**Folding six-rotor carrier drone**

**Who needs it and why**
- Regional civil-protection agencies, buying by open tender. Crews bring medicine, pumps and rope lines to places that vehicles cannot reach.
- Bids are judged on stated figures and on repair by the agency's own workshop.
- Volume: 100 a year.

**Carrying**
- Payload 12 kg.
- Existing load carriers hang on four M5 bolts lying fore and aft: 160 mm apart across the machine, in two rows 177 mm apart.
- On the ground, a load 350 mm wide, 300 mm long and 450 mm high fits underneath.

**Flying**
- At least 12 minutes' hover with full payload, leaving a fifth of the charge.
- Full lift at least twice the take-off weight.
- Battery of 44.4 V nominal, to suit the agencies' chargers.

**Size and mass**
- No more than 26 kg with battery, without payload: a two-person carry.
- At most 2.8 m across the rotor tips.
- Folded, with battery and blades on, it fits a van rack 850 mm wide, deep and high.

**Seeing**
- A fixed forward camera with lights.
- A stabilised camera: 120° pan either way, from 20° up to straight down, level through 30° of roll.

**Use and safety**
- Folding and battery changes need no tools.
- An arm can be replaced with hand tools.
- Rain and dusty landing sites.
- Hard landings at twice the take-off weight, all on one side.
- Rotors start only when both the remote operator and a control on the machine allow it. A broken wire must neither start them nor stop them in flight.

# The design

**1. Loads from the brief**
- I budget 23 kg empty, so take-off is 35 kg, or 343 N. Each rotor hovers at 57 N.
- Twice the weight needs 114 N a rotor. I size each arm for 130 N.
- A hard landing puts 2 × 343 N on the two legs of one side: 343 N each.

**2. Rotors large enough for 12 minutes**
- Blades reach 381 mm from the axis, a 762 mm disc. Motors stand 850 mm from the centre and from each other, leaving 88 mm between discs and a 2,462 mm span.
- I estimate 1.8 N m at 3,030 rpm: 571 W a rotor, 3.4 kW in all. With drive losses that is about 100 A.
- A 12-cell, 30 Ah pack gives 24 Ah / 100 A = 14 minutes with a fifth left. A 610 mm disc needs a quarter more power and gives 11.5 minutes, so it loses.
- The direct-drive motor is rated 2.2 N m, 4.5 peak. At 4,500 rpm the square law gives 126 N and 4.0 N m; I allow 4.3 N m. The peak margin is thin.
- Three rotors turn each way. If one fails, its opposite is throttled back and four carry 86 N each, but heading can no longer be held independently of tilt. At 2.7 N m each that exceeds the motors' rating; how long they bear it must be worked out.

**3. Arms that fold down**
- An arm reaches 626 mm past its hinge line to the pod's edge. Turned 90° sideways it reaches √(264² + 626²) = 679 mm from the centre, too wide. Folded up, it stands too high above the load space.
- Folded down, it needs 653 mm below the arm plane. I set that plane at 680 mm, which also gives 508 mm under the payload rails.
- The side motors then clear the bare skid tubes by only 2 mm. That stays open: tube tolerances and the legs' give must be added up, and longer legs fitted if they use it up.

**4. A hinge that thrust closes**
- The hinge lies 27 mm under the tube's axis. Thrust makes 130 N × 586 mm = 76 N m and presses the upper flanges together. With the hinge on top, the latch would carry this.
- The latch carries only the drooping arm: 1.5 kg × 9.81 × 0.586 m = 8.6 N m. Its 500 N preload, 56 mm above the hinge, holds 28 N m. A hard landing doubles the droop to 17 N m, and more if one-sided; that peak must be calculated and the preload set above it.
- The lever passes dead centre, and a spring catch snaps over its tip.
- Steel plates on bronze washers brake a dropped arm. Falling through 90° it gives up 8.6 J, so stopping it short of the skid takes 8.6 / 1.57 = 5.5 N m. At a friction coefficient of 0.15, usual for this pair, three disc springs with 1,800 N would give 2.7 N m, and a falling motor could crush a hand on the skid. Seven nested springs press with 4,200 N: 2 × 0.15 × 4,200 × 5.05 = 6.4 N m. The friction must be tested: below 0.13 the arm still reaches the skid. Larger washers would cut into the fold seal.
- The springs put 480 MPa into the M4 hinge screw, more than stainless A2 bears, so it is steel of grade 10.9. Turning it 0.37 of a turn past first touch sets the force: 0.2 mm closes the springs, and I estimate 0.06 mm for the give of pin, screw and knuckle. At 0.3 of a turn the brake would be too weak.
- The arm is a 40 × 37 mm carbon tube. At the front arms' antenna holes it sees about 47 MPa, before stress concentration.

**5. A frame of two plates**
- The roots sit between 3 mm phenolic laminate plates, 44 mm apart. At the root, 130 N × 661 mm over 47 mm between plate centres is 1.8 kN in each plate.
- Dowels locate each root below. Above, M5 screws in 5.8 mm holes take up scatter and hold 3.2 kN by friction when new. Laminate creeps under the heads; the clamping left must be tested, with wide washers if it is too little.
- Aluminium plates would weigh twice as much. Carbon laminate is stiffer, but conducts beside the power board. The arms' natural frequencies must be checked against the rotors' 41 to 75 Hz, and the plates thickened if they meet.

**6. Folding blades**
- Blades are glass-filled nylon, moulded round brass bushes. At 4,500 rpm each pulls about 0.01 kg·m × 471² = 2.2 kN.
- The eye beside the bush has 103 mm², so 21 MPa on average. I estimate a local peak of 55 MPa, to be tested.
- Each pin is held on both sides, by a 7075 hub plate and strap.

**7. Battery, payload and legs**
- A pack under the canopy would need the canopy off at each change. It rides instead on a drawer that slides out aft; an index plunger locks it.
- Two 12 mm square tubes under the bay take the payload bolts. They are screwed to the bay floor and to collars on the legs.
- Legs lean 15°, from 306 mm apart at the plate to 648 mm at the skids. Empty, with the mass centre about 630 mm up, that tips sideways at 27°; upright legs would tip at 14°.
- In the hard landing, 343 N × sin 15° = 89 N bends a leg over 515 mm below its collar: 46 N m, or 99 MPa in a 22 × 19 mm tube.

**8. Steady cameras**
- Four silicone balls of 0.5 N/mm carry about 0.2 kg: √(2,000 / 0.2) / 2π = 16 Hz. The rotors hover at 41 Hz empty and 50 Hz loaded.
- Pan turns 150° either way, roll 40°, tilt 30° up and 90° down. Stops 2° beyond protect the leads.
- Tilt holds 57 g lying 15 mm ahead of its axis: 8 mN m of the motor's 15. A counterweight would ease that but add mass.
- Roll works hardest at 40° with the camera straight down: 8 × sin 40° = 5 mN m, plus about 1 from uneven sides, of the motor's 30. The upright pan axis feels no gravity torque in level flight, only inertia: about 5 mN m of 60 to reach 90°/s in 0.1 s.

**9. Power, leads and stopping**
- Two heavy leads a pole run from the pack to its plug, and two more from the inlet to a board with six fused outlets. With single leads, one break would stop all six rotors; here the other lead carries the hover's 100 A. At 55 A an arm the total is 330 A; the battery plug takes 400 A peak and 200 A continuously.
- Arm leads coil loosely in the tubes and pass rubber glands, so folding does not pull their plugs.
- Motor signals pass gates that stay shut unless one loop through the radio's permit contact and a latching button is closed. In flight, the flight controller can hold an enable already given.

**10. Making 100 a year**
- Route: plates, walls, drawer and tray, from flat laminate.
- Mill or turn: roots, sockets, pods, hubs, leg fittings and posts. Clamps need slits and screw access.
- Mould: blades, 600 of each hand. They need draft and flutes under the thick root.
- Print in PA12: gimbal arms, camera shell, nose housing and battery corners.
- Vacuum-form: the ASA canopy, with 3° draft.
- Buy: tubes, stators and magnet rings, bearings, controllers, battery, gimbal motors, cameras and antennas.

**11. Assembly and service**
1. Dowel the roots to the lower plate; add posts, leg sockets and power board.
2. Close the bay; fit legs, rails, runners and skids.
3. Build the arms complete with motors, hang them, set the latches and plug them in.
4. Fit upper plate, avionics and gimbal. Test without blades.
5. Fit canopy and blades, then slide in the strapped battery.

For an arm change, take off six canopy screws, reach the plugs through the upper plate (a front arm's antenna leads also unplug at the tray), pull the rubber gland out of the root, and remove the latch clips, the hinge screw and their pins.

**12. Check against the brief**
- Doubled motor leads are not yet in the model below. They hold up its release.
- Payload 12 kg and bolt pattern: pattern met, 160 × 177 mm; strength to be tested.
- Load space: met; 485 mm high under the plunger's knob, 392 mm between legs at 450 mm height.
- Hover: 14 minutes estimated; to be tested.
- Lift: 2.2 times the weight estimated; to be tested.
- Battery voltage: met, 44.4 V.
- Mass: 23.2 kg estimated without cables, leaving 2.8 kg for them and the motor leads' doubles; to be weighed. At the full 26 kg, lift would still be 2.0 times the weight and hover about 12.7 minutes.
- Span: met, 2,462 mm of 2,800.
- Folded size: met, 724 mm wide, about 680 mm deep, 747 mm high, each under 850.
- Camera angles and forward lights: met; pan 150° for 120°, up 30° for 20°, down 90°, roll 40° for 30°, two lamps.
- Tool-free folding and battery change: met; catches, levers, plunger, plug and straps work by hand.
- Arm replacement with hand tools: met, by the steps in 11. Motors, blades and legs also unscrew for the agency's workshop.
- Rain and dust: fold seals and vent membranes; to be tested. The canopy's arm slots have no seals yet and need them first. The battery bay is open aft and has windows in its sides, so the pack, plug and inlet are bought sealed against spray and dust, to IP55. I allow 0.2 kg for that.
- Hard landing: to be tested, once the latch's peak load is known.
- Start and stop safety: missed in part. Starting needs both controls, a broken enable loop does not stop the rotors in flight, and a broken pack lead leaves its twin to carry the hover, but a broken motor lead stops one rotor or an opposite pair. Every lead from power board and flight controller to motor must run twice, either one enough to hover, with speed controllers that take two signals; weight and room in the glands must be worked out.
- Yearly volume: processes chosen for 100.

design.py (build123d, millimetres) builds the pieces and their assembly, and ends with product, the parts list, where each made piece names the folder of its shop programs. Its other words: bodies: what moves as one, the first standing still; joins: how the copies of a body hold; joints: a tree, each at 0 in the pose drawn; stops: copies that meet at the end of a range; loops: pins that close a linkage; cables: drawn only; order: each copy with the way it comes from, and how far; show: about six seconds of the product at work; limbs: a latch, tab or flap that bends as part of its piece; carries: the load of its use; yearly: how many are made in a year; spec: the ratings, loads, sizes and flows of such a product; drives: what moves each axis; tools: tool points with their payload; balances: it walks, flies, swims or balances. Part 1 of 4:

FILE: design.py
"""Folding six-rotor carrier drone with a nose camera, a battery bay and a three-axis gimbal."""
import functools
import math

from build123d import *


ADD, CUT = Mode.ADD, Mode.SUBTRACT
PITCH = {2: 0.4, 2.5: 0.45, 3: 0.5, 4: 0.7, 5: 0.8}
CLEAR = {2: 2.4, 3: 3.4, 4: 4.5, 5: 5.5}
LEAD_IN = 0.5
TAPPING_CLEAR, TAPPING_PILOT = 3.9, 2.7  # for 3.5 mm screws in plastic
SLIT, SAW_D = 1.5, 40  # a clamp's slit runs out in the arc of the saw
BLEND, RELIEF_R, SPOT_D = 6.2, 3.5, 8

# ---- Layout. Heights are counted from the arm plane; the nose points to -Y.
ARM_Z = 680
ROTOR_R = 850
ARMS = [0, 60, 120, 180, 240, 300]
CLOCKWISE = [False, True, False, True, False, True]  # three rotors are mirrored, so that the torques cancel
PROP_ANGLE = [85, 145, 30, 85, 150, 25]
TUBE_D, TUBE_BORE, TUBE_L = 40, 37, 525
TUBE_FIT = 0.06  # arm, leg and skid tubes are bought ground so far under the bores of their clamps

# ---- Centre frame
DECK = 22  # half the gap between the plates
PLATE_T, PANEL_T = 3, 2
UNDER, OVER = -DECK - PLATE_T, DECK + PLATE_T
PLATE_INSET, PLATE_CORNER = 3, 4
STAR = [(214, 24), (165, 30)]  # one tip of the upper plate
HATCH = (150, 110, 25)
POST_D, POST_THREAD = 8, 9
STANDOFF_R, TAIL_STANDOFF = 135, (36, 130)  # the main leads pass between the two at the tail

# ---- Fold joint. X runs outward from the faces that meet.
FOLD_R, FOLD_DROP, FOLD_RANGE = 264, 27, 90
FLANGE_W, FLANGE_R, ROOT_FLANGE, SOCKET_FLANGE = 44, 12, 14, 10
ROOT_L, ROOT_BORE, COLLAR_W = 98, 32, 12
COLLARS = [-92, -58]
ROOT_HOLE_Y, ROOT_THREAD, ROOT_TOP_THREAD, ROOT_TOP_HOLE = 17, 8.5, 10.5, 5.8  # the upper plate has no dowels: four M5 in wide holes hold 3.2 kN of shear by friction, against 1.8
ROOT_DOWEL, ROOT_DOWEL_Y, ROOT_DOWEL_HOLE, ROOT_DOWEL_RUN, ROOT_DOWEL_SLOT = (5, 8), 10, 6, 5.05, (7, 5.15)  # a reamed hole and a slot in the lower plate place each root
KNUCKLE_R, KNUCKLE_W, HEEL, HEEL_FROM, STOP_LIP = 6, 20, 6.5, 6, 11
DRAG_WASHER, DRAG_PLATE_R, DRAG_PLATE_T = (12, 8.2, 1), 6.4, 1.5
HINGE_SPRING, HINGE_SPRINGS, HINGE_SQUEEZE = (12.5, 6.2, 0.7, 1), 7, 0.2  # outside, bore, thickness, free height; nested, they press with 4200 N
DRAG_FACE = KNUCKLE_W / 2 + DRAG_WASHER[2] + DRAG_PLATE_T
PIN_SHOULDER = DRAG_FACE + HINGE_SPRING[3] + (HINGE_SPRINGS - 1) * HINGE_SPRING[2] - HINGE_SQUEEZE
FORK = (-DRAG_FACE, PIN_SHOULDER + 0.5)
FORK_RELIEFS = [(y - math.copysign(1, y), HEEL - FOLD_DROP - 1) for y in FORK]
PIN_D, PIN_BODY, PIN_FIT, PIN_HEAD, PIN_HEAD_H, PIN_FLATS = 6, 8, 0.03, 12, 1.5, 10  # hinge and blade pins, ground to e7
HINGE_HEAD, HINGE_TIP = FLANGE_W / 2 + 0.8, 1 - FLANGE_W / 2  # head and tip stay clear, so that the screw can draw the pin on
HINGE_PIN_L, HINGE_SPIGOT, HINGE_WASHER = HINGE_HEAD - HINGE_TIP, PIN_SHOULDER - HINGE_TIP, (12, 4.3, 1.6)
BUSH_OUT = 0.7  # the end of each bush that stands out centres a bronze washer
SEAL_BORE, SEAL_CORD, SEAL_SEAT, SEAL_GROOVE_W, SEAL_GROOVE_DEEP = 34, 1.5, 34.6, 2, 1.2  # O-ring 34 x 1.5, stretched on its seat and squeezed 20%
SOCKET_L, SOCKET_SEAT, SOCKET_SAW, SOCKET_FLAT = 63, 9, (31, -38), 14
EAR_W, EAR_L, EAR_OUT, EAR_HOLE = 16, 15, 30, 25.5
RIVET_HOLE, SOCKET_RIVET = 3.3, 57.5
GLAND_L, GLAND_SQUEEZE = 8, 2.4
POWER_D, POWER_Z, PWM_D, PWM_Z, COAX_D, COAX_Z = 4.4, -5, 2.5, -1, 1.8, 10  # the leads in an arm

# ---- Over-centre latch: the knee lies 2.7 degrees past its dead centre, where the lever's bar springs by a further 0.18
LEVER_PIN, ARM_PIN, LINK_PIN = (-7, 28), (6, 29.5), (45, 26.5)
DOWEL_D, DOWEL_RUN, DOWEL_PRESS = 4, 4.05, 0.02  # none of the latch's three pins is pressed in
LUG_R, LUG_W, CLEVIS_R, CLEVIS_W = 5, 12.2, 4, 12
LINK_T, LINK_SLOT, LINK_EYE, LINK_SHANK = 6, 6.4, 4.5, 13
LINK_L = math.dist(ARM_PIN, LINK_PIN)
LINK_RELIEF = (6, 20)  # length and floor of the step that clears the link of a folded arm
STUD_L, STUD_AF, STUD_HEX, LINK_THREAD, JAM_NUT_H = 25, 5.5, 3, 7.5, 1.5  # an M3 turnbuckle between the link's two eyes sets the preload, and two nuts lock it
LEVER_L, LEVER_W, LEVER_SLOT, LEVER_BOSS, LEVER_ROOF, LEVER_TOP = 58, 20, 12.6, 5.5, 6.5, 10.5
LATCH_PIN_HEAD, LATCH_PIN_GRIP, LATCH_PIN_TAIL = (6.5, 1), LEVER_W + 0.2, 2.2  # the lever's two pins come out by hand once their clips are off
E_CLIP, E_CLIP_SLOT = (7, 3.2, 0.6), 0.65  # DIN 6799, 3.2
WING_SPAN, WING_L, WING_T, WING_TOP = 40, 9, 3, 12
BARB_W, BARB_L, BARB_LAND = 4, 1.8, 0.8  # the safety catch snaps over this barb on the lever's tip
CATCH_W, CATCH_T, CATCH_R, CATCH_FOOT, CATCH_H, CATCH_GAP, CATCH_PLAY = 12, 0.5, 2, 11, 20, 0.4, 0.2
CATCH_FLARE, CATCH_TAB = 25, 2.5
CATCH_TRAVEL, GUARD_L, GUARD_W, GUARD_H, GUARD_T, GUARD_TIP = 2.1, 9, 11, 19, 1, 2.5  # the leaf lets go after 1.5 and meets its stop at 620 MPa, two thirds of its yield
CATCH_X, CATCH_Z = LEVER_PIN[0] + LEVER_L + CATCH_GAP, FLANGE_W / 2 - CATCH_T
CATCH_WINDOW_W, CATCH_WINDOW = BARB_W + 0.6, (LEVER_PIN[1] + LEVER_BOSS - CATCH_Z, LEVER_PIN[1] + WING_TOP + CATCH_PLAY - CATCH_Z)
CATCH_SEAT = (CATCH_X - 1, CATCH_W + CATCH_PLAY)  # start and width of the recess that keeps it from turning
GUARD_X, CATCH_OPEN = CATCH_X + CATCH_T + CATCH_TRAVEL, round(math.degrees(math.atan2(CATCH_TRAVEL, CATCH_T + GUARD_H - CATCH_R)), 2)

# ---- Motor pod. The origin is where the arm's axis crosses the rotor's.
POD_D, POD_WALL, POD_BOTTOM, POD_TOP, POD_FLOOR, POD_EDGE = 80, 2, -15, 11, 2.5, 2
NECK_W, NECK_BOTTOM, NECK_FILLET = 34, -12.5, 4.5
NECK_BORE, NECK_Z, NECK_BUSH = 20, (NECK_BOTTOM + POD_TOP) / 2, (20.6, 18, 13)  # an XT60 plug passes the bush
CLAMP_FROM, CLAMP_TO, CLAMP_SEAT, POD_SAW = -95, -50, -52, (-66, 38)
POD_EAR_L, POD_EAR_H, POD_EAR_OUT, POD_EAR_HOLE, POD_EAR_X = 12, 12, 29, 25, -87
POD_RIVET, POD_SPOT_D = -73, 6
POD_WINDOW, POD_WINDOW_PITCH = (10, 20), 19  # two windows leave three ribs over the tube
POD_WINDOWS = [(POD_RIVET + s * POD_WINDOW_PITCH / 2, 0) for s in (-1, 1)]
MOTOR_PCD, POD_BOSS_R, POD_BOSS_TOP, POD_BOSS_FILLET = 64, 6, 4, 4.5
POD_CBORE_D, POD_CBORE_TOP = 8, -6
ESC_H, ESC_GAP, ESC_FACE, ESC_HOLES = 14, 0.5, -30, [(-14, 0), (18, 0)]  # a round controller, 75 across

# ---- Outrunner 7220
BASE_D, BASE_RELIEF_D, BASE_WEB = 75.9, 54, 3
TOWER_D, TOWER_TOP, SHOULDER_D, TOWER_BORE, STATOR_FIT = 30, 39, 34, 21.5, 0.05
BEARING, BEARING_PRESS = (12, 24, 6), 0.01  # 6901
BEARINGS_Z = [POD_BOSS_TOP + 1.5, TOWER_TOP - BEARING[2]]
PHASE_X, PHASE_SLOT, PHASE_DEEP, PHASE_PLAY = -21.5, (18, 7), 6.5, 0.1
STATOR_D, STATOR_Z, STACK, STATOR_TEETH, END_TURNS = 72, 18, 20, 36, 2.5
RING_BOTTOM, RING_TOP, RING_WALL, MAGNET_T, MAGNETS = 12.5, 42.5, 1.5, 2.1, 42
BELL_TOP, BELL_SPIGOT, BELL_WEB, BELL_EDGE, BELL_HUB_D, BELL_NOSE_D = 47, 2.5, 3, 2, 32, 15.5
VENTS, VENT_R, SPOKE_W, VENT_CORNER = 6, (19, 34), 6, 3.5
SHAFT_HEAD_D, SHAFT_HEAD_FIT, SHAFT_HEAD_H, SHAFT_PRESS, SHAFT_STEP, SHAFT_END, SHAFT_FILLET = 16, 0.05, 6, 0.03, 39.5, 2.5, 0.5
SHIM_T, CLIP_T, CLIP_GROOVE, CLIP_SLOT = 0.5, 1, 11.5, 1.1  # DIN 471, 12 x 1; the shim is chosen to take up the end play
PROP_PCD = 24

# ---- Propeller, 30 x 9 inches
PIVOT_R, HUB_END_R, HUB_W, HUB_T, STRAP_T, STRAP_WAIST = 37, 14, 34, 4.5, 3, 14
STOP_R, STOP_PIN = 19.5, (6, 16)
BLADE_ROOT_T, DRAFT, EYE_RAMP = 10, 1, (1, 3)
BLADE_BUSH_D, BLADE_BUSH_BORE = 17, 8.05  # knurled, and moulded into the root
FLUTE_END, FLUTE_SPAN, FLUTE_RIB, FLUTE_WALL, FLUTE_FLOOR = 44, 15, 2.6, 1, -0.2  # two flutes under the shank keep it free of voids; the eye's legs run on beside them
# The strap is screwed tight on the pins' shoulders. Three disc springs in series under each blade, DIN 2093 C 16, set its friction with 140 N.
# They are free at 2.7, fitted at 1.8 and flat at 1.2; the stack's worst tolerance of 0.55 either way leaves 80 to 165 N
BLADE_SPIGOT = 2.7
BLADE_SPRING, BLADE_SPRINGS, SPRING_FITTED = (16, 8.2, 0.4, 0.9), 3, 0.6
WASHER, BLADE_SHIM_D = (8.4, 16, 1), 14
PIN_POCKET = (PIN_HEAD + 2.5, PIN_FLATS + 0.1, 2.2)
HUB_TOP = BELL_TOP + HUB_T
WASHER_Z = HUB_TOP + BLADE_SPRINGS * SPRING_FITTED + SHIM_T
BLADE_Z = WASHER_Z + WASHER[2] + BLADE_ROOT_T / 2
STRAP_Z = BLADE_Z + BLADE_ROOT_T / 2 + WASHER[2]
BLADE_PIN_SEAT = BELL_TOP + 2
BLADE_PIN_L = STRAP_Z + BLADE_SPIGOT - BLADE_PIN_SEAT
# span from the pivot, leading edge y and z, trailing edge y and z, thickness
BLADE = [(3, 13, 0, -13, 0, 9), (13, 12.5, 0, -13, 0, 8.9), (26, 12.5, 0.5, -14.5, -0.5, 7.3), (46, 13, 3, -22, -3, 5.7), (70, 14, 5, -36, -5.5, 4.8), (95, 14, 6, -47, -7, 4.5),
         (118, 14, 6, -43, -5, 4.3), (142, 14, 6, -35, -2.5, 4), (170, 14, 6, -27, -0.5, 3.7), (200, 14, 6, -22.5, 0.5, 3.4), (232, 14, 6, -19.5, 1.5, 3.1),
         (264, 14, 6, -17, 2, 2.8), (294, 13.5, 6, -15, 2.5, 2.5), (318, 13, 6, -14, 3, 2.3), (334, 13, 5.5, -13.5, 2, 2.1), (344, 12.5, 4, -13, -3, 1.9)]
BLADE_LAND, SHANK_SPAN = 0.9, 70  # the full section of the shank runs out into the airfoil over this span

# ---- Canopy: a quarter of its plan at the rim, from the tail round to the side arm
CANOPY_PLAN = [(58, 184), (82, 208), (139, 175), (175, 103), (182, 48), (221, 33)]
CANOPY_RIM, CANOPY_FOOT, CANOPY_TOP, CANOPY_WALL, CANOPY_DRAFT = -24.5, -30, 67, 2, 3
CHEEK_X, CHEEK_Y, CHEEK_TOP = 60, -198, 8
ROOF_HALF, ROOF_SLOPE, BROW_Y, BROW_SLOPE = 58, 12.5, 160, 37
NOTCH = [(240, 26), (186, 39), (131, 128), (139, 186), (240, 186)]
NOTCH_AT, NOTCH_SLOPE = (178, 41), 38
SCOOP_X, SCOOP_FRONT, SCOOP_BACK, SCOOP_OUT, SCOOP_DEEP, SCOOP_DRAFT = 70, -110, 100, 124, 22, 8
VENT_HOLES, VENT_D, VENT_DROP, MEMBRANE = [79, 90], 6, 1.5, (10, 0.3)  # a membrane behind each hole passes air and keeps rain out
GRILLE, GRILLE_X, GRILLE_GLUE, LOUVRE = (38.5, 16.5, 1.5), 74, 0.05, 7
ARM_SLOT, ARCH_W, ARCH_TOP, ARCH_R = 42, 100, 15, 16
BLOCK = (20, 12, 12)
BLOCK_PITCH = 12

# ---- Landing gear. Z runs up the leg.
SKID_X, SKID_L, SKID_D, SKID_BORE, FOAM_D, FOAM_BORE, FOAM_L = 324, 482, 18, 15, 32, 16, 141
LEG_Y, LEG_LEAN, LEG_D, LEG_BORE, LEG_L = 75, 15, 22, 19, 615
SKID_Z = FOAM_D / 2 - ARM_Z
LEG_SPAN = (UNDER - SKID_Z) / math.cos(math.radians(LEG_LEAN))
LEG_X = SKID_X - LEG_SPAN * math.sin(math.radians(LEG_LEAN))
SLEEVE_D, LEG_BASE, LEG_SEAT, LEG_SOCKET_L, LEG_CORE = 28, 36, 18, 58, 12
LEG_HOLES, LEG_THREAD = (20, 22), 10.5
LEG_EAR_W, LEG_EAR_L, LEG_EAR_OUT, LEG_EAR_HOLE, LEG_SAW = 14, 12, 22, 17.5, (29, -35)
TEE_R, TEE_TOP, TEE_SCREW_Z, TEE_SPOT = 12, 62, 19, 11
TEE_SEAT = LEG_SPAN - LEG_SEAT - LEG_L
COLLAR_H, RAIL_LUG_W, RAIL_LUG_L = 16, 15, 32

# ---- Battery bay
BAY_FLOOR, BAY_HALF, BAY_CORNER = -160, 152, (137, 127)
BAY_H = UNDER - BAY_FLOOR - PLATE_T
BAY_POSTS = [(133, 145), (145, 124)]
FRONT_WALL_Y, FRONT_WALL_W, FRONT_TABS = -147.5, 256, 35
SIDE_WALL_X, SIDE_WALL_W, SIDE_TABS = 127, 230, 100
TAB_L, TAB_H, TAB_SLOT = 20, 2.8, (21.6, 2.2)
RAIL, RAIL_WALL, RAIL_L, RAIL_PIN_X, RAIL_BOLT_X, PAYLOAD_X = 12, 1.5, 340, 163, 108.5, 80
RAIL_EDGE = 0.3  # the sawn ends are broken inside and out
RAIL_Y, RAIL_Z = LEG_Y + RAIL_LUG_W / 2 + RAIL / 2, BAY_FLOOR - RAIL / 2
PACK, PACK_Y, PAD_T = (170, 240, 92), -15, 3
# The pack is strapped to a drawer on the bench. The drawer slides in two grooved runners until its ears meet their ends, and a plunger locks it
RUNNER, RUNNER_X, RUNNER_FLARE, RUNNER_WASHER = (250, 18, 13), 97, (10, 2), (12, 4.3, 1)
DRAWER_HALF, DRAWER_FRONT, DRAWER_BACK, DRAWER_EAR, DRAWER_LIFT, DRAWER_NOSE, DRAWER_GRIP = 103, -146, 150, 120, 6, (6, 12), (90, 18, 132)
GROOVE_W, GROOVE_DEEP = PLATE_T + 0.4, DRAWER_HALF - RUNNER_X + 0.3
DRAWER_Z = BAY_FLOOR + PLATE_T + DRAWER_LIFT
PLUNGER_AT, PLUNGER_GAP, PLUNGER_PLAY, PLUNGER_NUT = (110, 138), 0.5, 0.3, (16, 5)
PACK_Z = DRAWER_Z + PLATE_T + PAD_T
BELT_W, BELT_T, BELT_Y = 20, 1.5, 35
CORNER_L, CORNER_W, CORNER_H, CORNER_PLAY, CORNER_RAMP, CORNER_SCREW = 36, 10, 15, 1, 3, 29  # the pack drops in between four corners
HANDLE, HANDLE_Z = (110, 30, 10), 30

# ---- Nose camera
NOSE, NOSE_Z, NOSE_BACK, NOSE_WALL = (98, 34, 41), -19, -181, 2
LAMP_X, LAMP_D, LAMP_L, LENS_D, NOSE_SCREWS = 33, 20, 14, 12, [(-16, 10), (16, 10)]
BRACKET_W, BRACKET_FOOT, BRACKET_TOP, BRACKET_R = 96, -150, 16, 2

# ---- Gimbal
GIMBAL_Y, GIMBAL_Z = -212, -164.5
GIMBAL_POSTS = [(-34, -157), (34, -157), (-16, -168), (16, -168)]
# Hollow balls of 0.5 N a mm carry the gimbal and the avionics at 16 Hz, well under the rotors' 41 to 50
MOUNT_D, MOUNT_H, MOUNT_WALL, MOUNT_SEAT, MOUNT_NECK, MOUNT_BORE, MOUNT_LIP = 14, 8, 0.8, (9, 1), 7, 4, (10, 1.5)
TETHER_D, TETHER_HEAD, TETHER_CAP, TETHER_PLAY = 2, (9, 1), 2.5, 2.5  # a pin through each of the gimbal's balls catches it if the ball tears
HANGER_Z = UNDER - 2 * DECK - PANEL_T
CRADLE_Z = HANGER_Z - MOUNT_H - PANEL_T
CRADLE, CRADLE_MOUNTS, CRADLE_NOTCH = (98, 66), (84, 52), (52, 11, 6)  # the notch: width, depth in the hanger, depth in the cradle
# outside diameter, length, bore, pitch of the two M2 holes in each face
PAN_MOTOR, ROLL_MOTOR, TILT_MOTOR = (38, 12, 7, 20), (28, 11, 6, 14), (21, 13, 3, 7.5)
PAN_Z = CRADLE_Z - PAN_MOTOR[1]
BOOM_LEAD_D, BOOM_LEAD_Z, ROLL_LEAD_D = 7, 13, 10
BOOM_W, BOOM_H, BOOM_FRONT, BOOM_BACK, BOOM_POST, BOOM_WALL = 26, 24, 15, 51, 9, 2.5
YOKE_T, YOKE_H, YOKE_IN, YOKE_BEND = 4, 21, 36, 16
YOKE_BACK = BOOM_BACK - BOOM_POST - ROLL_MOTOR[1]
BALL_D, BALL_WALL, BALL_FRONT, BALL_SPLIT, WINDOW_D = 42, 2, 26, 14, 36
TRUNNION = YOKE_IN - TILT_MOTOR[1]
TILT_BEARING, TILT_SEAT = (8, 16, 5), 15.95  # 688
# End stops, 2 degrees outside each range, keep an unpowered gimbal from winding up its leads
PAN_RANGE, ROLL_RANGE, TILT_RANGE, OVERRUN = 150, 40, (-30, 90), 2
PAN_STOP_R, PAN_STOP_HEAD, PAN_LUG_BACK = 23, 5.5, 27
ROLL_STOP_R, ROLL_STOP_D, ROLL_STOP_AT, ROLL_STOP_L, ROLL_LUG_L = 17.5, 5, 65, 7, 8
TILT_STOP_R, TILT_STOP_W, TILT_FINGER, TILT_LUG = (11, 15), 4, (20, 40), 20
# Each lead is threaded with its plug on. Across their corners the plugs measure 5.7, 5.7 and 4.2; the narrowest bore that one passes is 6
SMALL_PLUGS, SMALL_PLUG_DEEP, SMALL_PLUG_OUT = {"feed": (5, 2.8), "camera": (5.4, 1.8), "axis": (3.8, 1.8)}, 3, 2
CONTROLLER, CONTROLLER_Y = (18, 32, 5), 8
GIMBAL_PLUGS = {"feed": (0, 0), "camera": (-5.4, 20), "pan": (0, -5), "pan encoder": (0, 5), "roll encoder": (-3, 13), "tilt encoder": (3, 13), "roll": (0, 20), "tilt": (5.4, 20)}
AXIS_PLUGS = [at for name, at in GIMBAL_PLUGS.items() if name not in SMALL_PLUGS]

# ---- Antennas
SADDLE_X, SADDLE_W, SADDLE_T, SADDLE_TOP, SADDLE_EAR, SADDLE_EAR_H, SADDLE_GAP = 337, 16, 3, 27, 26.5, 5, 1
SMA_D, SMA_PITCH, SMA_AF, SMA_SEAT, SMA_HOLE = 6.35, 0.706, 8, 23, 5  # SMA, 1/4-36
HELIX, PUCK, WHIP_L, WHIP_KNUCKLE = (27.5, 58), (28, 18), 124, 17

# ---- Electrics
BOARD_AF, BOARD_T, BOARD_LIFT, BOARD_HOLE_R = 200, 2, 6, 104
BOARD_Z = -DECK + BOARD_LIFT
BOARD_TOP = BOARD_Z + BOARD_T
OUTLET_R, OUTLET_PITCH, PWM_AT = 83, 7.2, (91, -19)
FEED_Y, FEED_PITCH, FEED_HOLE, OUTLET_HOLE = 58, 16, 4.5, 2.7  # four 8 AWG leads, 3.8 over their strands
FEED_D, FEED_Z, FEED_SQUEEZE, COMB, COMB_Y, COMB_BAR = 6.5, 11, 0.4, (60, 10), 122, 6  # a clamp holds them apart, 7.7 under the upper plate
INLET, INLET_Y, INLET_EARS, INLET_KEY = (40, 18), 158, 52, 3
BUTTON_AT, BUTTON_HOLE = (-46, 148), 16.2
GIMBAL_LEAD_AT, GROMMET_HOLE, NOSE_LEAD_Z, NOSE_LEAD = (0, -158), 10, 8, (15, 7.6)
PLUG_PITCH, PLUG_DEEP, PLUG_OUT, PLUG_PLAY, PLUG_GRIP = 1.25, 3.3, 3.2, 0.1, 0.04  # JST GH, which latches
PLUG_BODY, PLUG_LATCH, PLUG_LATCH_W, PLUG_BARB = (-1.6, 0.3), (1, 1.4), 3, (0.5, -1.3, -2.6)  # faces across the plug; the barb's height, top and tip
COAX_PLUG_D, COAX_PLUG_DEEP, COAX_PLUG_OUT = 3.5, 4, 5  # MMCX, whose spring ring is not drawn
TRAY, TRAY_MOUNTS = (108, 172), (76, 144)  # close enough across to keep the tray's rocking under 29 Hz
TRAY_Z = OVER + MOUNT_H
# length, width, height, place along the tray
AUTOPILOT, RECEIVER, RADIO = (44, 76, 16, 0), (56, 26, 12, -70), (64, 28, 16, 70)


# ======== Features that many pieces share
def disc(d, z0, z1, mode=ADD):
    with Locations((0, 0, (z0 + z1) / 2)):
        Cylinder(d / 2, abs(z1 - z0), mode=mode)


def block(x0, x1, y0, y1, z0, z1, mode=ADD):
    with Locations(((x0 + x1) / 2, (y0 + y1) / 2, (z0 + z1) / 2)):
        Box(abs(x1 - x0), abs(y1 - y0), abs(z1 - z0), mode=mode)


def tapped(d, depth):
    """A blind thread, with its tap drill two pitches deeper."""
    disc(d, -depth, 0, CUT)
    disc(d - PITCH[d], -depth - 2 * PITCH[d], 0, CUT)


def lead_in(d, size=LEAD_IN):
    """The chamfer at the mouth of a bore."""
    with Locations((0, 0, -size / 2)):
        Cone(d / 2, d / 2 + size, size, mode=CUT)


def facing(at, way, x=None):
    """A place whose Z points that way."""
    return Location(Plane(origin=at, z_dir=way, x_dir=x))


def across(x, z):
    """A place on the middle plane whose Z points along Y."""
    return facing((x, 0, z), (0, 1, 0), (1, 0, 0))


def outward(x, z=0, way=1):
    """A place whose Z points along X."""
    return facing((x, 0, z), (way, 0, 0), (0, 1, 0))


def down(x, y, z):
    return facing((x, y, z), (0, 0, -1), (1, 0, 0))


def turned(x, y, angle):
    c, s = math.cos(math.radians(angle)), math.sin(math.radians(angle))
    return x * c - y * s, x * s + y * c


def circle_of(d, count, start=0):
    return [turned(d / 2, 0, start + 360 * k / count) for k in range(count)]


def corners(w, h, y=0):
    return [(a * w / 2, y + b * h / 2) for a in (-1, 1) for b in (-1, 1)]


def fourfold(quarter):
    """A quarter outline, given from +Y round to +X, mirrored into the whole, anticlockwise."""
    half = quarter + [(x, -y) for x, y in quarter[::-1]]
    return (half + [(-x, y) for x, y in half[::-1]])[::-1]


def sector(r0, r1, a0, a1):
    """A part of a ring between two angles."""
    with BuildSketch() as section:
        with BuildLine():
            inner, outer = CenterArc((0, 0), r0, a0, a1 - a0), CenterArc((0, 0), r1, a0, a1 - a0)
            Line(inner @ 0, outer @ 0)
            Line(inner @ 1, outer @ 1)
        make_face()
    return section.sketch


def blend_corners(r):
    """Gives every inside corner of the sketch a radius."""
    offset(amount=r)
    offset(amount=-r)


def clamp_section(plane, d, ear_w, ear_out, angles):
    """A ring's outside, with an ear at each of these angles."""
    with BuildSketch(plane) as section:
        Circle(d / 2)
        for angle in angles:
            Rectangle(ear_out, ear_w, rotation=angle, align=(Align.MIN, Align.CENTER))
        fillet(section.vertices().filter_by(lambda v: abs(math.hypot(v.X, v.Y) - d / 2) < 0.01 and min(abs(v.X), abs(v.Y)) > 1), BLEND)
    return section.sketch


def relief(plane, a, b):
    """Cuts a rounded window between two corners, right through."""
    with BuildSketch(plane) as window:
        with Locations(((a[0] + b[0]) / 2, (a[1] + b[1]) / 2)):
            RectangleRounded(abs(b[0] - a[0]), abs(b[1] - a[1]), RELIEF_R)
    extrude(window.sketch, amount=FLANGE_W, both=True, mode=CUT)


def saw_slit(plane, end, angle):
    """The saw comes from this angle and stops with its centre at end."""
    with BuildSketch(plane) as path:
        with Locations(Location(end, angle) * Pos(SAW_D / 2, 0)):
            SlotCenterToCenter(SAW_D, SAW_D)
    extrude(path.sketch, amount=SLIT / 2, both=True, mode=CUT)


def spun(outline):
    """The solid of an (r, z) outline about Z."""
    with BuildSketch(Plane.XZ) as half:
        Polygon(*outline, align=None)
    revolve(half.sketch, axis=Axis.Z)


# ======== Fold joint
def flange_outline(bottom):
    with BuildSketch(Plane.YZ) as outline:
        with Locations((0, FLANGE_W / 2)):
            Rectangle(FLANGE_W, FLANGE_W / 2 + bottom, align=(Align.CENTER, Align.MAX))
        fillet(outline.vertices().group_by(Axis.Y)[-1], FLANGE_R)
    return outline.sketch


def eye_post(pin, r, x0, x1):
    """A post that rises from the flange between x0 and x1, with a round top about a latch pin."""
    foot = FLANGE_W / 2
    tangent = lambda x, side: math.degrees(math.atan2(foot - pin[1], x - pin[0]) + side * math.acos(r / math.dist(pin, (x, foot))))
    touch = [tuple(p + q for p, q in zip(pin, turned(r, 0, tangent(x, side)))) for x, side in ((x1, 1), (x0, -1))]
    with BuildSketch(Plane.XZ) as outline:
        with Locations(pin):
            Circle(r)
        Polygon((x0, foot), (x1, foot), *touch, align=None)
    return outline.sketch


def root_holes():
    return [(x, s * ROOT_HOLE_Y) for x in COLLARS for s in (-1, 1)]


def root_dowels():
    return [(x, s * ROOT_DOWEL_Y) for x, s in zip(COLLARS, (1, -1))]


def make_arm_root():
    with BuildPart() as root:
        with Locations(outward(0)):
            disc(TUBE_D, -ROOT_L, -ROOT_FLANGE)
        with Locations(*[(x, 0, 0) for x in COLLARS]):
            Box(COLLAR_W, FLANGE_W, 2 * DECK)
        extrude(flange_outline(FOLD_DROP + KNUCKLE_R), amount=-ROOT_FLANGE)
        with Locations(across(0, -FOLD_DROP)):
            disc(2 * KNUCKLE_R, -FLANGE_W / 2, FLANGE_W / 2)
        with BuildSketch(Plane.XZ.offset(-FLANGE_W / 2)):  # the folded arm's heel stops on this lip
            with Locations((0, -FOLD_DROP)):
                Polygon((0, 0), (-ROOT_FLANGE, 0), (-ROOT_FLANGE, -STOP_LIP), (-HEEL, -STOP_LIP), (-HEEL, -KNUCKLE_R), (0, -KNUCKLE_R), align=None)
            blend_corners(RELIEF_R)
        extrude(amount=FLANGE_W)
        block(-HEEL, HEEL, *FORK, -FOLD_DROP - STOP_LIP, -FOLD_DROP + HEEL, CUT)
        with Locations(*[facing((0, y, z), (1, 0, 0)) for y, z in FORK_RELIEFS]):
            disc(3, -HEEL, HEEL, CUT)  # corner reliefs for the friction plates and springs
        extrude(eye_post(LEVER_PIN, LUG_R, -ROOT_FLANGE, 0), amount=LUG_W / 2, both=True)
        with Locations(outward(0)):
            disc(ROOT_BORE, -ROOT_L, 0, CUT)
            lead_in(ROOT_BORE)  # the leads bend over this edge as the arm folds
        with BuildSketch(Plane.YZ):
            Circle(SEAL_SEAT / 2 + SEAL_GROOVE_W)
            Circle(SEAL_SEAT / 2, mode=CUT)
        extrude(amount=-SEAL_GROOVE_DEEP, mode=CUT)
        with Locations(across(0, -FOLD_DROP)):
            disc(PIN_D, -FLANGE_W, 0, CUT)
            disc(PIN_BODY, 0, FLANGE_W, CUT)
        for s, d in ((-1, PIN_D), (1, PIN_BODY)):
            with Locations(facing((0, s * FLANGE_W / 2, -FOLD_DROP), (0, s, 0))):
                lead_in(d, 0.3)
        with Locations(across(*LEVER_PIN)):
            disc(DOWEL_RUN, -LUG_W, LUG_W, CUT)
        with Locations(*[(x, y, DECK) for x, y in root_holes()]):
            tapped(5, ROOT_TOP_THREAD)
        with Locations(*[down(x, y, -DECK) for x, y in root_holes()]):
            tapped(4, ROOT_THREAD)
        with Locations(*[down(x, y, -DECK) for x, y in root_dowels()]):
            disc(ROOT_DOWEL[0] - DOWEL_PRESS, -ROOT_DOWEL_HOLE, 0, CUT)
    return root.part


def make_arm_socket():
    wall, ear_x = FLANGE_W / 2, SOCKET_L - EAR_L / 2
    with BuildPart() as socket:
        extrude(flange_outline(FOLD_DROP - HEEL), amount=SOCKET_FLANGE)
        ring, (y, z) = clamp_section(Plane.XY, FLANGE_W, EAR_W, EAR_OUT, [-90]), turned(0, wall, -2 * math.degrees(math.atan(SOCKET_FLAT / FLANGE_W)))
        with BuildSketch(Plane.YZ.offset(SOCKET_FLANGE)):  # a flat runs along the top, under the latch
            add(ring)
            Polygon((-y, z), (y, z), (SOCKET_FLAT / 2, wall), (-SOCKET_FLAT / 2, wall), align=None)
        extrude(amount=SOCKET_L - SOCKET_FLANGE)
        relief(Plane.XZ, (SOCKET_FLANGE, -wall), (SOCKET_L - EAR_L, -2 * wall))
        with BuildSketch(Plane.XZ):  # knuckle, with the heel that stops the fold
            with Locations((0, -FOLD_DROP)):
                Circle(KNUCKLE_R)
            Polygon((0, -FOLD_DROP - KNUCKLE_R), (HEEL_FROM, -FOLD_DROP - HEEL), (SOCKET_FLANGE, -FOLD_DROP - HEEL), (SOCKET_FLANGE, -ROOT_BORE / 2), (0, -ROOT_BORE / 2), align=None)
        extrude(amount=KNUCKLE_W / 2, both=True)
        extrude(eye_post(ARM_PIN, CLEVIS_R, 0, SOCKET_FLANGE), amount=CLEVIS_W / 2, both=True)
        block(0, SOCKET_FLANGE, -LINK_SLOT / 2, LINK_SLOT / 2, wall, 2 * wall, CUT)
        block(0, LINK_RELIEF[0], -LINK_SLOT / 2, LINK_SLOT / 2, LINK_RELIEF[1], wall, CUT)
        with BuildSketch(Plane.XY.offset(CATCH_Z)):
            with Locations((CATCH_SEAT[0], 0)):
                RectangleRounded(SOCKET_L, CATCH_SEAT[1], 2.2, align=(Align.MIN, Align.CENTER))
        extrude(amount=CATCH_T, mode=CUT)
        with Locations(outward(SOCKET_L)):
            disc(TUBE_D, SOCKET_SEAT - SOCKET_L, 0, CUT)
            disc(ROOT_BORE, -SOCKET_L, 0, CUT)
            lead_in(TUBE_D)
        with Locations(outward(0, 0, -1)):
            lead_in(ROOT_BORE)
        with Locations((SOCKET_RIVET, 0)):
            disc(RIVET_HOLE, 0, FLANGE_W, CUT)  # one rivet holds the catch and its stop, and pins the tube
        saw_slit(Plane.XZ, SOCKET_SAW, 0)
        with Locations(across(0, -FOLD_DROP)):
            disc(WRAPPED_BUSH_OD, -KNUCKLE_W, KNUCKLE_W, CUT)
        with Locations(*[facing((0, s * KNUCKLE_W / 2, -FOLD_DROP), (0, s, 0)) for s in (-1, 1)]):
            lead_in(WRAPPED_BUSH_OD, 0.3)
        with Locations(across(*ARM_PIN)):
            disc(DOWEL_RUN, -CLEVIS_W, CLEVIS_W, CUT)
        with Locations(across(ear_x, -EAR_HOLE)):
            disc(SPOT_D, EAR_W / 2, EAR_W, CUT)
            disc(CLEAR[4], 0, EAR_W, CUT)
            disc(4, -EAR_W, 0, CUT)
    return socket.part


def barrel_pin(length, spigot):
    """A hardened, stepped pin whose far end is tapped M4. Two flats hold it while its screw is turned. The head's underside is z = 0."""
    with BuildPart() as pin:
        with BuildSketch():
            Circle(PIN_HEAD / 2)
            Rectangle(2 * PIN_HEAD, PIN_FLATS, mode=Mode.INTERSECT)
        extrude(amount=-PIN_HEAD_H)
        disc(PIN_BODY - PIN_FIT, 0, length - spigot)
        disc(PIN_D - PIN_FIT, length - spigot, length)
        chamfer(pin.edges().sort_by(Axis.Z)[-1], 0.3)
        with Locations((0, 0, length)):
            tapped(4, POST_THREAD)
    return pin.part


def make_hinge_pin():
    return barrel_pin(HINGE_PIN_L, HINGE_SPIGOT)


def make_friction_plate():
    """Its square end lies against the fork's floor, so that it cannot turn with the arm."""
    with BuildPart() as plate:
        with BuildSketch():
            Circle(DRAG_PLATE_R)
            Rectangle(DRAG_PLATE_R, 2 * DRAG_PLATE_R, align=(Align.MAX, Align.CENTER))
            Circle(HINGE_SPRING[1] / 2, mode=CUT)
        extrude(amount=DRAG_PLATE_T)
    return plate.part


def make_friction_washer():
    return tube(*DRAG_WASHER)


def make_root_gland():
    """Grips the arm's leads where they enter the frame, so that folding does not pull on their plugs."""
    with BuildPart() as gland:
        disc(ROOT_BORE + GLAND_SQUEEZE, 0, GLAND_L)
        chamfer(gland.edges().sort_by(Axis.Z)[-1], 2)
        disc(ROOT_BORE + 6, -1.5, 0)
        for d, spots in ((POWER_D, [(-OUTLET_PITCH / 2, POWER_Z), (OUTLET_PITCH / 2, POWER_Z)]), (PWM_D, [(0, PWM_Z)]), (COAX_D, [(0, -COAX_Z), (0, COAX_Z)])):
            with Locations(*spots):
                disc(d, -GLAND_L, GLAND_L, CUT)
    return gland.part


def make_latch_lever():
    """About its own pivot. Its bar is the latch's spring, about 2100 N a mm."""
    qx, qz = LINK_PIN[0] - LEVER_PIN[0], LINK_PIN[1] - LEVER_PIN[1]
    with BuildPart() as lever:
        with BuildSketch(Plane.XZ):
            Polygon((-LEVER_BOSS, 0), (2, -5), (13, 1), (15, LEVER_ROOF), (qx - 8, LEVER_ROOF), (qx - CLEVIS_R, qz), (qx + CLEVIS_R, qz), (LEVER_L, LEVER_BOSS),
                    (LEVER_L, WING_TOP), (LEVER_L - WING_L, WING_TOP), (LEVER_L - WING_L - 6, LEVER_TOP), (-2, LEVER_TOP), (-LEVER_BOSS, LEVER_TOP - 3.5), align=None)
            Circle(LEVER_BOSS)
            with Locations((qx, qz)):
                Circle(CLEVIS_R)
            blend_corners(RELIEF_R)
        extrude(amount=LEVER_W / 2, both=True)
        block(LEVER_L - WING_L, LEVER_L, -WING_SPAN / 2, WING_SPAN / 2, WING_TOP - WING_T, WING_TOP)  # finger wings
        with BuildSketch(Plane.XZ):  # barb, whose ramp pushes the catch aside as the lever shuts
            Polygon((LEVER_L, LEVER_ROOF), (LEVER_L + BARB_L, WING_TOP - BARB_LAND), (LEVER_L + BARB_L, WING_TOP), (LEVER_L, WING_TOP), align=None)
        extrude(amount=BARB_W / 2, both=True)
        block(-2 * LEVER_BOSS, LEVER_L / 2, -LEVER_SLOT / 2, LEVER_SLOT / 2, -LEVER_TOP, LEVER_ROOF, CUT)
        block(LEVER_L / 2, 2 * LEVER_L, -LINK_SLOT / 2, LINK_SLOT / 2, -LEVER_TOP, LEVER_ROOF, CUT)
        with Locations(across(0, 0), across(qx, qz)):
            disc(DOWEL_RUN, -LEVER_W, LEVER_W, CUT)
    return lever.part


def make_latch_link():
    """One eye of the link, tapped for the turnbuckle."""
    with BuildPart() as link:
        with BuildSketch() as flat:
            Circle(LINK_EYE)
            Rectangle(LINK_SHANK, LINK_T, align=(Align.MIN, Align.CENTER))
            fillet(flat.vertices().filter_by(lambda v: 0 < v.X < LINK_EYE and abs(v.Y) > 1), 2)
            Circle(DOWEL_RUN / 2, mode=CUT)
        extrude(amount=LINK_T)
        with Locations(outward(LINK_SHANK, LINK_T / 2)):
            tapped(3, LINK_THREAD)
    return link.part


def make_link_eye():  # its thread is left-handed
    return make_latch_link()


def make_link_stud():
    with BuildPart() as stud:
        disc(3, -STUD_L / 2, STUD_L / 2)
        with BuildSketch():
            RegularPolygon(STUD_AF / 2, 6, major_radius=False)
        extrude(amount=STUD_HEX / 2, both=True)
    return stud.part


def make_safety_catch():
    """A spring leaf whose window snaps over the lever's barb. A thumb pushes its flared top outward. The origin is under its heel."""
    middle = CATCH_R + CATCH_T / 2
    with BuildPart() as catch:
        with BuildSketch(Plane.XZ):
            with BuildLine():
                foot = Line((CATCH_FOOT, CATCH_T / 2), (CATCH_T + CATCH_R, CATCH_T / 2))
                heel = JernArc(foot @ 1, foot % 1, middle, -90)
                leaf = Line(heel @ 1, (CATCH_T / 2, CATCH_H))
                flare = JernArc(leaf @ 1, leaf % 1, middle, -CATCH_FLARE)
                PolarLine(flare @ 1, CATCH_TAB, 90 - CATCH_FLARE)
            trace(line_width=CATCH_T)
        extrude(amount=CATCH_W / 2, both=True)
        block(0, CATCH_T, -CATCH_WINDOW_W / 2, CATCH_WINDOW_W / 2, *CATCH_WINDOW, CUT)
        with Locations((SOCKET_RIVET - CATCH_X, 0)):
            disc(RIVET_HOLE, 0, CATCH_T, CUT)
    return catch.part


def make_catch_stop():
    """Two fins behind the leaf take the thumb's push once the barb is free. The origin is under their front edge."""
    middle = (GUARD_W - GUARD_T) / 2
    with BuildPart() as stop:
        with BuildSketch(Plane.YZ):
            with BuildLine():
                FilletPolyline((-middle, GUARD_H), (-middle, GUARD_T / 2), (middle, GUARD_T / 2), (middle, GUARD_H), radius=1.5 * GUARD_T)
            trace(line_width=GUARD_T)
        extrude(amount=GUARD_L)
        with BuildSketch(Plane.XZ):
            Polygon((GUARD_L, 2 * GUARD_T), (GUARD_L, GUARD_H), (GUARD_TIP, GUARD_H), align=None)
        extrude(amount=GUARD_W, both=True, mode=CUT)
        with Locations((SOCKET_RIVET - GUARD_X, 0)):
            disc(RIVET_HOLE, 0, GUARD_T, CUT)
    return stop.part


def tube(d, bore, length):
    with BuildPart() as piece:
        disc(d, 0, length)
        disc(bore, 0, length, CUT)
    return piece.part


TUBE_FROM = FOLD_R + SOCKET_SEAT


def make_arm_tube(antenna=False):
    """Roll-wrapped and ground carbon tube. Its rivet holes are drilled through the clamps once the motor is levelled."""
    with BuildPart() as arm:
        with Locations(outward(0)):
            disc(TUBE_D - TUBE_FIT, 0, TUBE_L)
            disc(TUBE_BORE, 0, TUBE_L, CUT)
        with Locations((SOCKET_RIVET - SOCKET_SEAT, 0, 0), (ROTOR_R + POD_RIVET - TUBE_FROM, 0, 0)):
            disc(RIVET_HOLE, 0, TUBE_D, CUT)
        if antenna:
            with Locations((SADDLE_X - TUBE_FROM, 0, 0)):
                disc(SMA_HOLE, -TUBE_D, TUBE_D, CUT)
    return arm.part


# ======== Motor pod
MOTOR_HOLES = circle_of(MOTOR_PCD, 4, 45)
PROP_HOLES = circle_of(PROP_PCD, 4, 45)
POD_SEAT = POD_BOTTOM + POD_FLOOR


def pod_room(inset=0):
    """The room for the speed controller, between four bosses."""
    with BuildSketch(Plane.XY.offset(POD_SEAT)) as room:
        Circle(POD_D / 2 - POD_WALL)
        with PolarLocations(MOTOR_PCD / 2 + POD_BOSS_R, 4, 45):
            SlotCenterToCenter(2 * POD_BOSS_R, 2 * POD_BOSS_R, mode=CUT)
        offset(amount=-POD_BOSS_FILLET)
        offset(amount=POD_BOSS_FILLET - inset)
    return room.sketch


def make_motor_pod():
    ring = FLANGE_W / 2
    with BuildPart() as pod:
        disc(POD_D, POD_BOTTOM, POD_TOP)
        chamfer(pod.edges().sort_by(Axis.Z)[0], POD_EDGE)
        with BuildSketch(Plane.XY.offset(NECK_BOTTOM)) as neck:
            Circle(POD_D / 2)
            Rectangle(-CLAMP_TO, NECK_W, align=(Align.MAX, Align.CENTER))
            with Locations((CLAMP_TO, 0)):
                Rectangle(1, FLANGE_W, align=(Align.MAX, Align.CENTER))
            fillet(neck.vertices().filter_by(lambda v: abs(abs(v.Y) - NECK_W / 2) < 0.01), NECK_FILLET)
        extrude(amount=POD_TOP - NECK_BOTTOM)
        section = clamp_section(Plane.YZ.offset(CLAMP_FROM), FLANGE_W, POD_EAR_H, POD_EAR_OUT, [0, 180])
        with BuildSketch(Plane.YZ.offset(CLAMP_FROM)):  # the neck flares no wider than the clamp
            Circle(POD_D / 2)
            add(Plane.YZ.offset(CLAMP_FROM).to_local_coords(section), mode=CUT)
        extrude(amount=CLAMP_TO - CLAMP_FROM + NECK_FILLET, mode=CUT)
        extrude(section, amount=CLAMP_TO - CLAMP_FROM)
        for s in (-1, 1):
            relief(Plane.XY, (POD_EAR_X + POD_EAR_L / 2, s * ring), (CLAMP_TO + NECK_FILLET, s * 2 * ring))
        extrude(pod_room(), amount=POD_BOSS_TOP - POD_SEAT, mode=CUT)
        disc(POD_D - 2 * POD_WALL, POD_BOSS_TOP, POD_TOP, CUT)
        with Locations((0, 0, POD_TOP)):
            lead_in(POD_D - 2 * POD_WALL)
        with Locations(*MOTOR_HOLES):
            disc(CLEAR[4], POD_BOTTOM, POD_TOP, CUT)
            disc(POD_CBORE_D, POD_BOTTOM, POD_CBORE_TOP, CUT)
        with Locations(*ESC_HOLES):
            disc(CLEAR[3], POD_BOTTOM, 0, CUT)
        with Locations(outward(CLAMP_FROM, 0, -1)):
            disc(TUBE_D, CLAMP_FROM - CLAMP_SEAT, 0, CUT)
            lead_in(TUBE_D)
        with Locations(outward(0, NECK_Z)):
            disc(NECK_BORE, CLAMP_SEAT, -POD_D / 4, CUT)
        for s in (-1, 1):
            saw_slit(Plane.XY, (POD_SAW[0], s * POD_SAW[1]), 180)
        with Locations((POD_EAR_X, -POD_EAR_HOLE), (POD_EAR_X, POD_EAR_HOLE)):
            disc(POD_SPOT_D, POD_EAR_H / 2, FLANGE_W, CUT)
            disc(CLEAR[3], 0, POD_EAR_H, CUT)
            disc(3, -POD_EAR_H, 0, CUT)
        with Locations((POD_RIVET, 0)):
            disc(RIVET_HOLE, 0, FLANGE_W, CUT)
        with BuildSketch():
            with Locations(*POD_WINDOWS):
                RectangleRounded(*POD_WINDOW, RELIEF_R)
        extrude(amount=ring, mode=CUT)
    return pod.part


def make_motor_base():
    """Closes the pod and carries the stator and both bearings."""
    low, high = BEARINGS_Z
    with BuildPart() as base:
        disc(BASE_D, POD_BOSS_TOP, POD_TOP)
        chamfer(base.edges().sort_by(Axis.Z)[0], LEAD_IN)
        disc(SHOULDER_D, POD_TOP, STATOR_Z)
        disc(TOWER_D - STATOR_FIT, STATOR_Z, TOWER_TOP)
        chamfer(base.edges().sort_by(Axis.Z)[-1], LEAD_IN)
        with BuildSketch(Plane.XY.offset(POD_BOSS_TOP)):
            Circle(BASE_RELIEF_D / 2)
            Circle(TOWER_D / 2, mode=CUT)
        extrude(amount=POD_TOP - POD_BOSS_TOP - BASE_WEB, mode=CUT)
        disc(TOWER_BORE, POD_BOSS_TOP, TOWER_TOP, CUT)
        disc(BEARING[1] - BEARING_PRESS, POD_BOSS_TOP, low + BEARING[2], CUT)
        disc(BEARING[1] - BEARING_PRESS, high, TOWER_TOP, CUT)
        with Locations(down(0, 0, POD_BOSS_TOP), (0, 0, TOWER_TOP)):
            lead_in(BEARING[1] - BEARING_PRESS, 0.3)
        with Locations(*MOTOR_HOLES):
            disc(4, POD_BOSS_TOP, POD_TOP, CUT)
        with BuildSketch():
            with Locations((PHASE_X, 0)):
                SlotOverall(*PHASE_SLOT, rotation=90)
        extrude(amount=POD_TOP, mode=CUT)
    return base.part


BELL_BORE = POD_D - 2 * RING_WALL
BELL_HUB_Z, BELL_SPIGOT_D, BELL_RIM_BORE = TOWER_TOP + 1, BELL_BORE - STATOR_FIT, BELL_BORE - 4

def make_motor_bell():
    with BuildPart() as bell:
        disc(POD_D, RING_TOP, BELL_TOP)
        chamfer(bell.edges().sort_by(Axis.Z)[-1], BELL_EDGE)
        disc(BELL_SPIGOT_D, RING_TOP - BELL_SPIGOT, RING_TOP)  # spigot for the magnet ring
        chamfer(bell.edges().sort_by(Axis.Z)[0], 0.3)
        with BuildSketch(Plane.XY.offset(BELL_TOP - BELL_WEB)):
            Circle(BELL_RIM_BORE / 2)
            Circle(BELL_HUB_D / 2, mode=CUT)
        extrude(amount=-BELL_TOP, mode=CUT)
        disc(BELL_NOSE_D, TOWER_TOP, BELL_HUB_Z)  # bears on the inner ring only
        with BuildSketch() as vents:
            Circle(VENT_R[1])
            Circle(VENT_R[0], mode=CUT)
            with PolarLocations(VENT_R[1], VENTS):
                Rectangle(2 * VENT_R[1], SPOKE_W, mode=CUT)
            fillet(vents.vertices(), VENT_CORNER)
        extrude(amount=BELL_TOP, mode=CUT)
        disc(BEARING[0], 0, BELL_TOP, CUT)
        with Locations((0, 0, BELL_TOP)):
            lead_in(BEARING[0])
        with Locations(*PROP_HOLES):
            disc(3, 0, BELL_TOP, CUT)
    return bell.part


CLIP_Z = BEARINGS_Z[0] - SHIM_T - CLIP_T


def make_motor_shaft():
    """Its head holds the bell down against the thrust and centres the propeller."""
    with BuildPart() as shaft:
        disc(SHAFT_HEAD_D - SHAFT_HEAD_FIT, BELL_TOP, BELL_TOP + SHAFT_HEAD_H)
        disc(BEARING[0] + SHAFT_PRESS, SHAFT_STEP, BELL_TOP)
        fillet(shaft.edges().filter_by(GeomType.CIRCLE).group_by(Axis.Z)[1].sort_by(SortBy.RADIUS)[0], SHAFT_FILLET)
        disc(BEARING[0], CLIP_Z + CLIP_T, SHAFT_STEP)
        disc(CLIP_GROOVE, CLIP_Z + CLIP_T - CLIP_SLOT, CLIP_Z + CLIP_T)
        disc(BEARING[0], SHAFT_END, CLIP_Z + CLIP_T - CLIP_SLOT)
        ends = shaft.edges().filter_by(GeomType.CIRCLE).sort_by(Axis.Z)
        chamfer([ends[0], ends[-1]], LEAD_IN)
    return shaft.part


def make_stator():
    """Wound stack of 36 teeth."""
    with BuildPart() as stator:
        with BuildSketch(Plane.XY.offset(STATOR_Z)):
            Circle(STATOR_D / 2)
            Circle(TOWER_D / 2, mode=CUT)
            with PolarLocations(STATOR_D / 2, STATOR_TEETH):
                Rectangle(4, 1.6, mode=CUT)
        extrude(amount=STACK)
        with BuildSketch(Plane.XY.offset(STATOR_Z - END_TURNS)):
            Circle(STATOR_D / 2 - 2.5)
            Circle(SHOULDER_D / 2 + 2, mode=CUT)
        extrude(amount=STACK + 2 * END_TURNS)
    return stator.part


def make_magnet_ring():
    with BuildPart() as ring:
        disc(POD_D, RING_BOTTOM, RING_TOP)
        chamfer(ring.edges().filter_by(GeomType.CIRCLE), 0.4)
        disc(BELL_BORE, RING_BOTTOM, RING_TOP, CUT)
        with BuildSketch(Plane.XY.offset(STATOR_Z)):
            with PolarLocations(BELL_BORE / 2 - MAGNET_T, MAGNETS):
                Rectangle(MAGNET_T + 0.3, 4.6, align=(Align.MIN, Align.CENTER))
        extrude(amount=STACK)
    return ring.part


ESC_TOP, PHASE_TOP = POD_SEAT + ESC_H, POD_TOP + 1


def make_phase_plug():
    """Ends the stator's three tails. It is bonded in the motor's base, and enters the speed controller as the motor is set on its pod."""
    web = POD_TOP - BASE_WEB
    with BuildPart() as plug:
        for grow, z0, z1 in ((-PHASE_PLAY, ESC_TOP - PHASE_DEEP, PHASE_TOP), (1.6, web - 1.5, web)):
            with BuildSketch(Plane.XY.offset(z0)):
                SlotOverall(PHASE_SLOT[0] + grow, PHASE_SLOT[1] + grow, rotation=90)
            extrude(amount=z1 - z0)
        chamfer(plug.faces().sort_by(Axis.Z)[0].edges(), 1)
    return plug.part


def make_speed_controller():
    """Notched for the motor's screws, with a flat where its leads leave."""
    with BuildPart() as esc:
        extrude(pod_room(ESC_GAP), amount=ESC_H)
        split(bisect_by=Plane.YZ.offset(ESC_FACE))
        with BuildSketch(Plane.XY.offset(ESC_TOP)):
            with Locations((PHASE_X, 0)):
                SlotOverall(PHASE_SLOT[0] + PHASE_PLAY, PHASE_SLOT[1] + PHASE_PLAY, rotation=90)
        extrude(amount=-PHASE_DEEP - 0.5, mode=CUT)
        with Locations(*ESC_HOLES):
            disc(3, POD_SEAT, POD_SEAT + 5, CUT)
    return esc.part


# ======== Propeller
PIVOTS, BLADE_STOPS = [(PIVOT_R, 0), (-PIVOT_R, 0)], [(STOP_R, 0), (-STOP_R, 0)]


def make_hub_plate():
    with BuildPart() as hub:
        with BuildSketch() as flat:
            SlotCenterToCenter(2 * PIVOT_R, 2 * HUB_END_R)
            Circle(HUB_W / 2)
            fillet(flat.vertices().filter_by(lambda v: abs(v.X) < HUB_W / 2), 10)
            Circle(SHAFT_HEAD_D / 2, mode=CUT)
        extrude(amount=HUB_T)
        with Locations(down(0, 0, 0)):
            lead_in(SHAFT_HEAD_D)
        with Locations(*PROP_HOLES):
            disc(CLEAR[3], 0, HUB_T, CUT)
        with Locations(*BLADE_STOPS):
            disc(STOP_PIN[0] - DOWEL_PRESS, 0, HUB_T, CUT)
        with Locations(*PIVOTS):
            disc(PIN_BODY, 0, HUB_T, CUT)
        with BuildSketch():  # each pocket keeps a blade pin from turning
            with Locations(*PIVOTS):
                RectangleRounded(*PIN_POCKET)
        extrude(amount=BLADE_PIN_SEAT - BELL_TOP, mode=CUT)
    return hub.part


def make_hub_strap():
    with BuildPart() as strap:
        with BuildSketch() as flat:
            with Locations(*PIVOTS):
                Circle(HUB_END_R)
            Rectangle(2 * PIVOT_R, STRAP_WAIST)
            fillet(flat.vertices().filter_by(lambda v: abs(abs(v.Y) - STRAP_WAIST / 2) < 0.01), 20)
            with Locations(*PIVOTS):
                Circle(PIN_D / 2, mode=CUT)
        extrude(amount=STRAP_T)
    return strap.part


def make_blade_pin():
    return barrel_pin(BLADE_PIN_L, BLADE_SPIGOT)


def make_blade_bush():
    with BuildPart() as bush:
        disc(BLADE_BUSH_D, -BLADE_ROOT_T / 2, BLADE_ROOT_T / 2)
        disc(BLADE_BUSH_BORE, -BLADE_ROOT_T, BLADE_ROOT_T, CUT)
        chamfer(bush.edges().filter_by(GeomType.CIRCLE).group_by(SortBy.RADIUS)[0], 0.3)
    return bush.part


def blade_lines(span, lead_y, lead_z, trail_y, trail_z, thick, hand=1):
    """The control points of a section's back and face."""
    foil = [(0, 0, 0), (0.02, 0.55, 0.15), (0.3, 0.95, 1.6), (0.7, 0.25, 1.1), (1, 0, 0)]  # share of the chord, of the thickness, of the camber
    shank = [(0, 0, 0), (0.01, 0.88, 0), (0.5, 0.14, 0), (0.99, 0.88, 0), (1, 0, 0)]
    camber, run_out = 0.045 * (lead_y - trail_y), min(span / SHANK_SPAN, 1) ** 2
    shape = [[a + run_out * (b - a) for a, b in zip(*both)] for both in zip(shank, foil)]
    return [[(span, hand * (lead_y + u * (trail_y - lead_y)), lead_z + u * (trail_z - lead_z) + c * camber + side * (BLADE_LAND / 2 + t * (thick - BLADE_LAND)))
             for u, t, c in shape] for side in (1, -1)]


def airfoil(row):
    """A cambered section with a narrow land at each edge, where the mould parts."""
    top, bottom = blade_lines(*row)
    with BuildLine() as outline:
        Bezier(*top)
        Line(top[-1], bottom[-1])
        Bezier(*bottom[::-1])
        Line(bottom[0], top[0])
    return Face(Wire(outline.edges()))


def blade_flutes():
    with BuildPart(mode=Mode.PRIVATE) as flutes:
        with BuildSketch(Plane.XY.offset(FLUTE_FLOOR)) as plan:
            Rectangle(FLUTE_END, FLUTE_SPAN, align=(Align.MIN, Align.CENTER))
            Rectangle(2 * FLUTE_END, FLUTE_RIB, mode=CUT)
            Circle(BLADE_BUSH_D / 2 + FLUTE_WALL, mode=CUT)
            fillet(plan.vertices().filter_by(lambda v: v.X < HUB_END_R), 0.6)
            fillet(plan.vertices().group_by(Axis.X)[-1], 2.5)
        extrude(amount=-BLADE_ROOT_T / 2, taper=-2 * DRAFT)
    return flutes.part


@functools.cache
def make_blade_ccw():
    """At 4500 rpm the root carries 2.2 kN, with 55 MPa at most, beside the bush. Blades are paired by weight, and each rotor is balanced with its pair."""
    half = BLADE_ROOT_T / 2
    with BuildPart() as blade:
        loft([airfoil(row) for row in BLADE])
        rim = [(0, half), (HUB_END_R - EYE_RAMP[1], half), (HUB_END_R - half * math.tan(math.radians(DRAFT)), half - EYE_RAMP[0])]  # the eye's faces ramp down to the shank, without a notch
        spun([*rim, (HUB_END_R, 0), *[(r, -z) for r, z in rim[::-1]]])
        add(blade_flutes(), mode=CUT)
        disc(BLADE_BUSH_D, -BLADE_ROOT_T, BLADE_ROOT_T, CUT)
    return blade.part


def make_blade_cw():
    with BuildPart() as blade:
        add(mirror(make_blade_ccw(), Plane.XZ, mode=Mode.PRIVATE))
    return blade.part


# ======== Canopy
def tan(angle):
    return math.tan(math.radians(angle))


def roof(x):
    return CANOPY_TOP - max(abs(x) - ROOF_HALF, 0) * tan(ROOF_SLOPE)


def slope(at, azimuth, angle, inset):
    """A plane that falls by angle toward azimuth, moved inward by inset."""
    normal = Vector(*turned(math.sin(math.radians(angle)), 0, azimuth), math.cos(math.radians(angle)))
    return Plane(origin=Vector(at) - normal * inset, z_dir=normal)


def hollow(planes):
    """The cutter that lies above all these planes."""
    with BuildPart() as cutter:
        Box(600, 600, 300)
        for plane in planes:
            split(bisect_by=plane, keep=Keep.TOP)
    return cutter.part


def notch_cutter(inset):
    """The shelf between a side arm and its neighbour."""
    sides = [slope((*a, NOTCH_AT[1]), math.degrees(math.atan2(b[1] - a[1], b[0] - a[0])) - 90, 90 - SCOOP_DRAFT, inset) for a, b in zip(NOTCH[:3], NOTCH[1:4])]
    return hollow([slope((*turned(NOTCH_AT[0], 0, 30), NOTCH_AT[1]), 30, NOTCH_SLOPE, inset), *sides])


def scoop_back(inset=0):
    return slope((0, SCOOP_BACK, roof(SCOOP_X) - SCOOP_DEEP / 2), -90, 90 - SCOOP_DRAFT, inset)


def scoop_cutter(inset):
    """A ramp that sinks toward the tail and ends at the vent."""
    a, b, c = Vector(SCOOP_X, SCOOP_FRONT, roof(SCOOP_X)), Vector(SCOOP_OUT, SCOOP_BACK, roof(SCOOP_OUT)), Vector(SCOOP_X, SCOOP_BACK, roof(SCOOP_X) - SCOOP_DEEP)
    ramp = Plane(origin=a, z_dir=(b - a).cross(c - a)).offset(-inset)
    return hollow([ramp, slope(a, 0, 90 - SCOOP_DRAFT, inset), scoop_back(inset)])
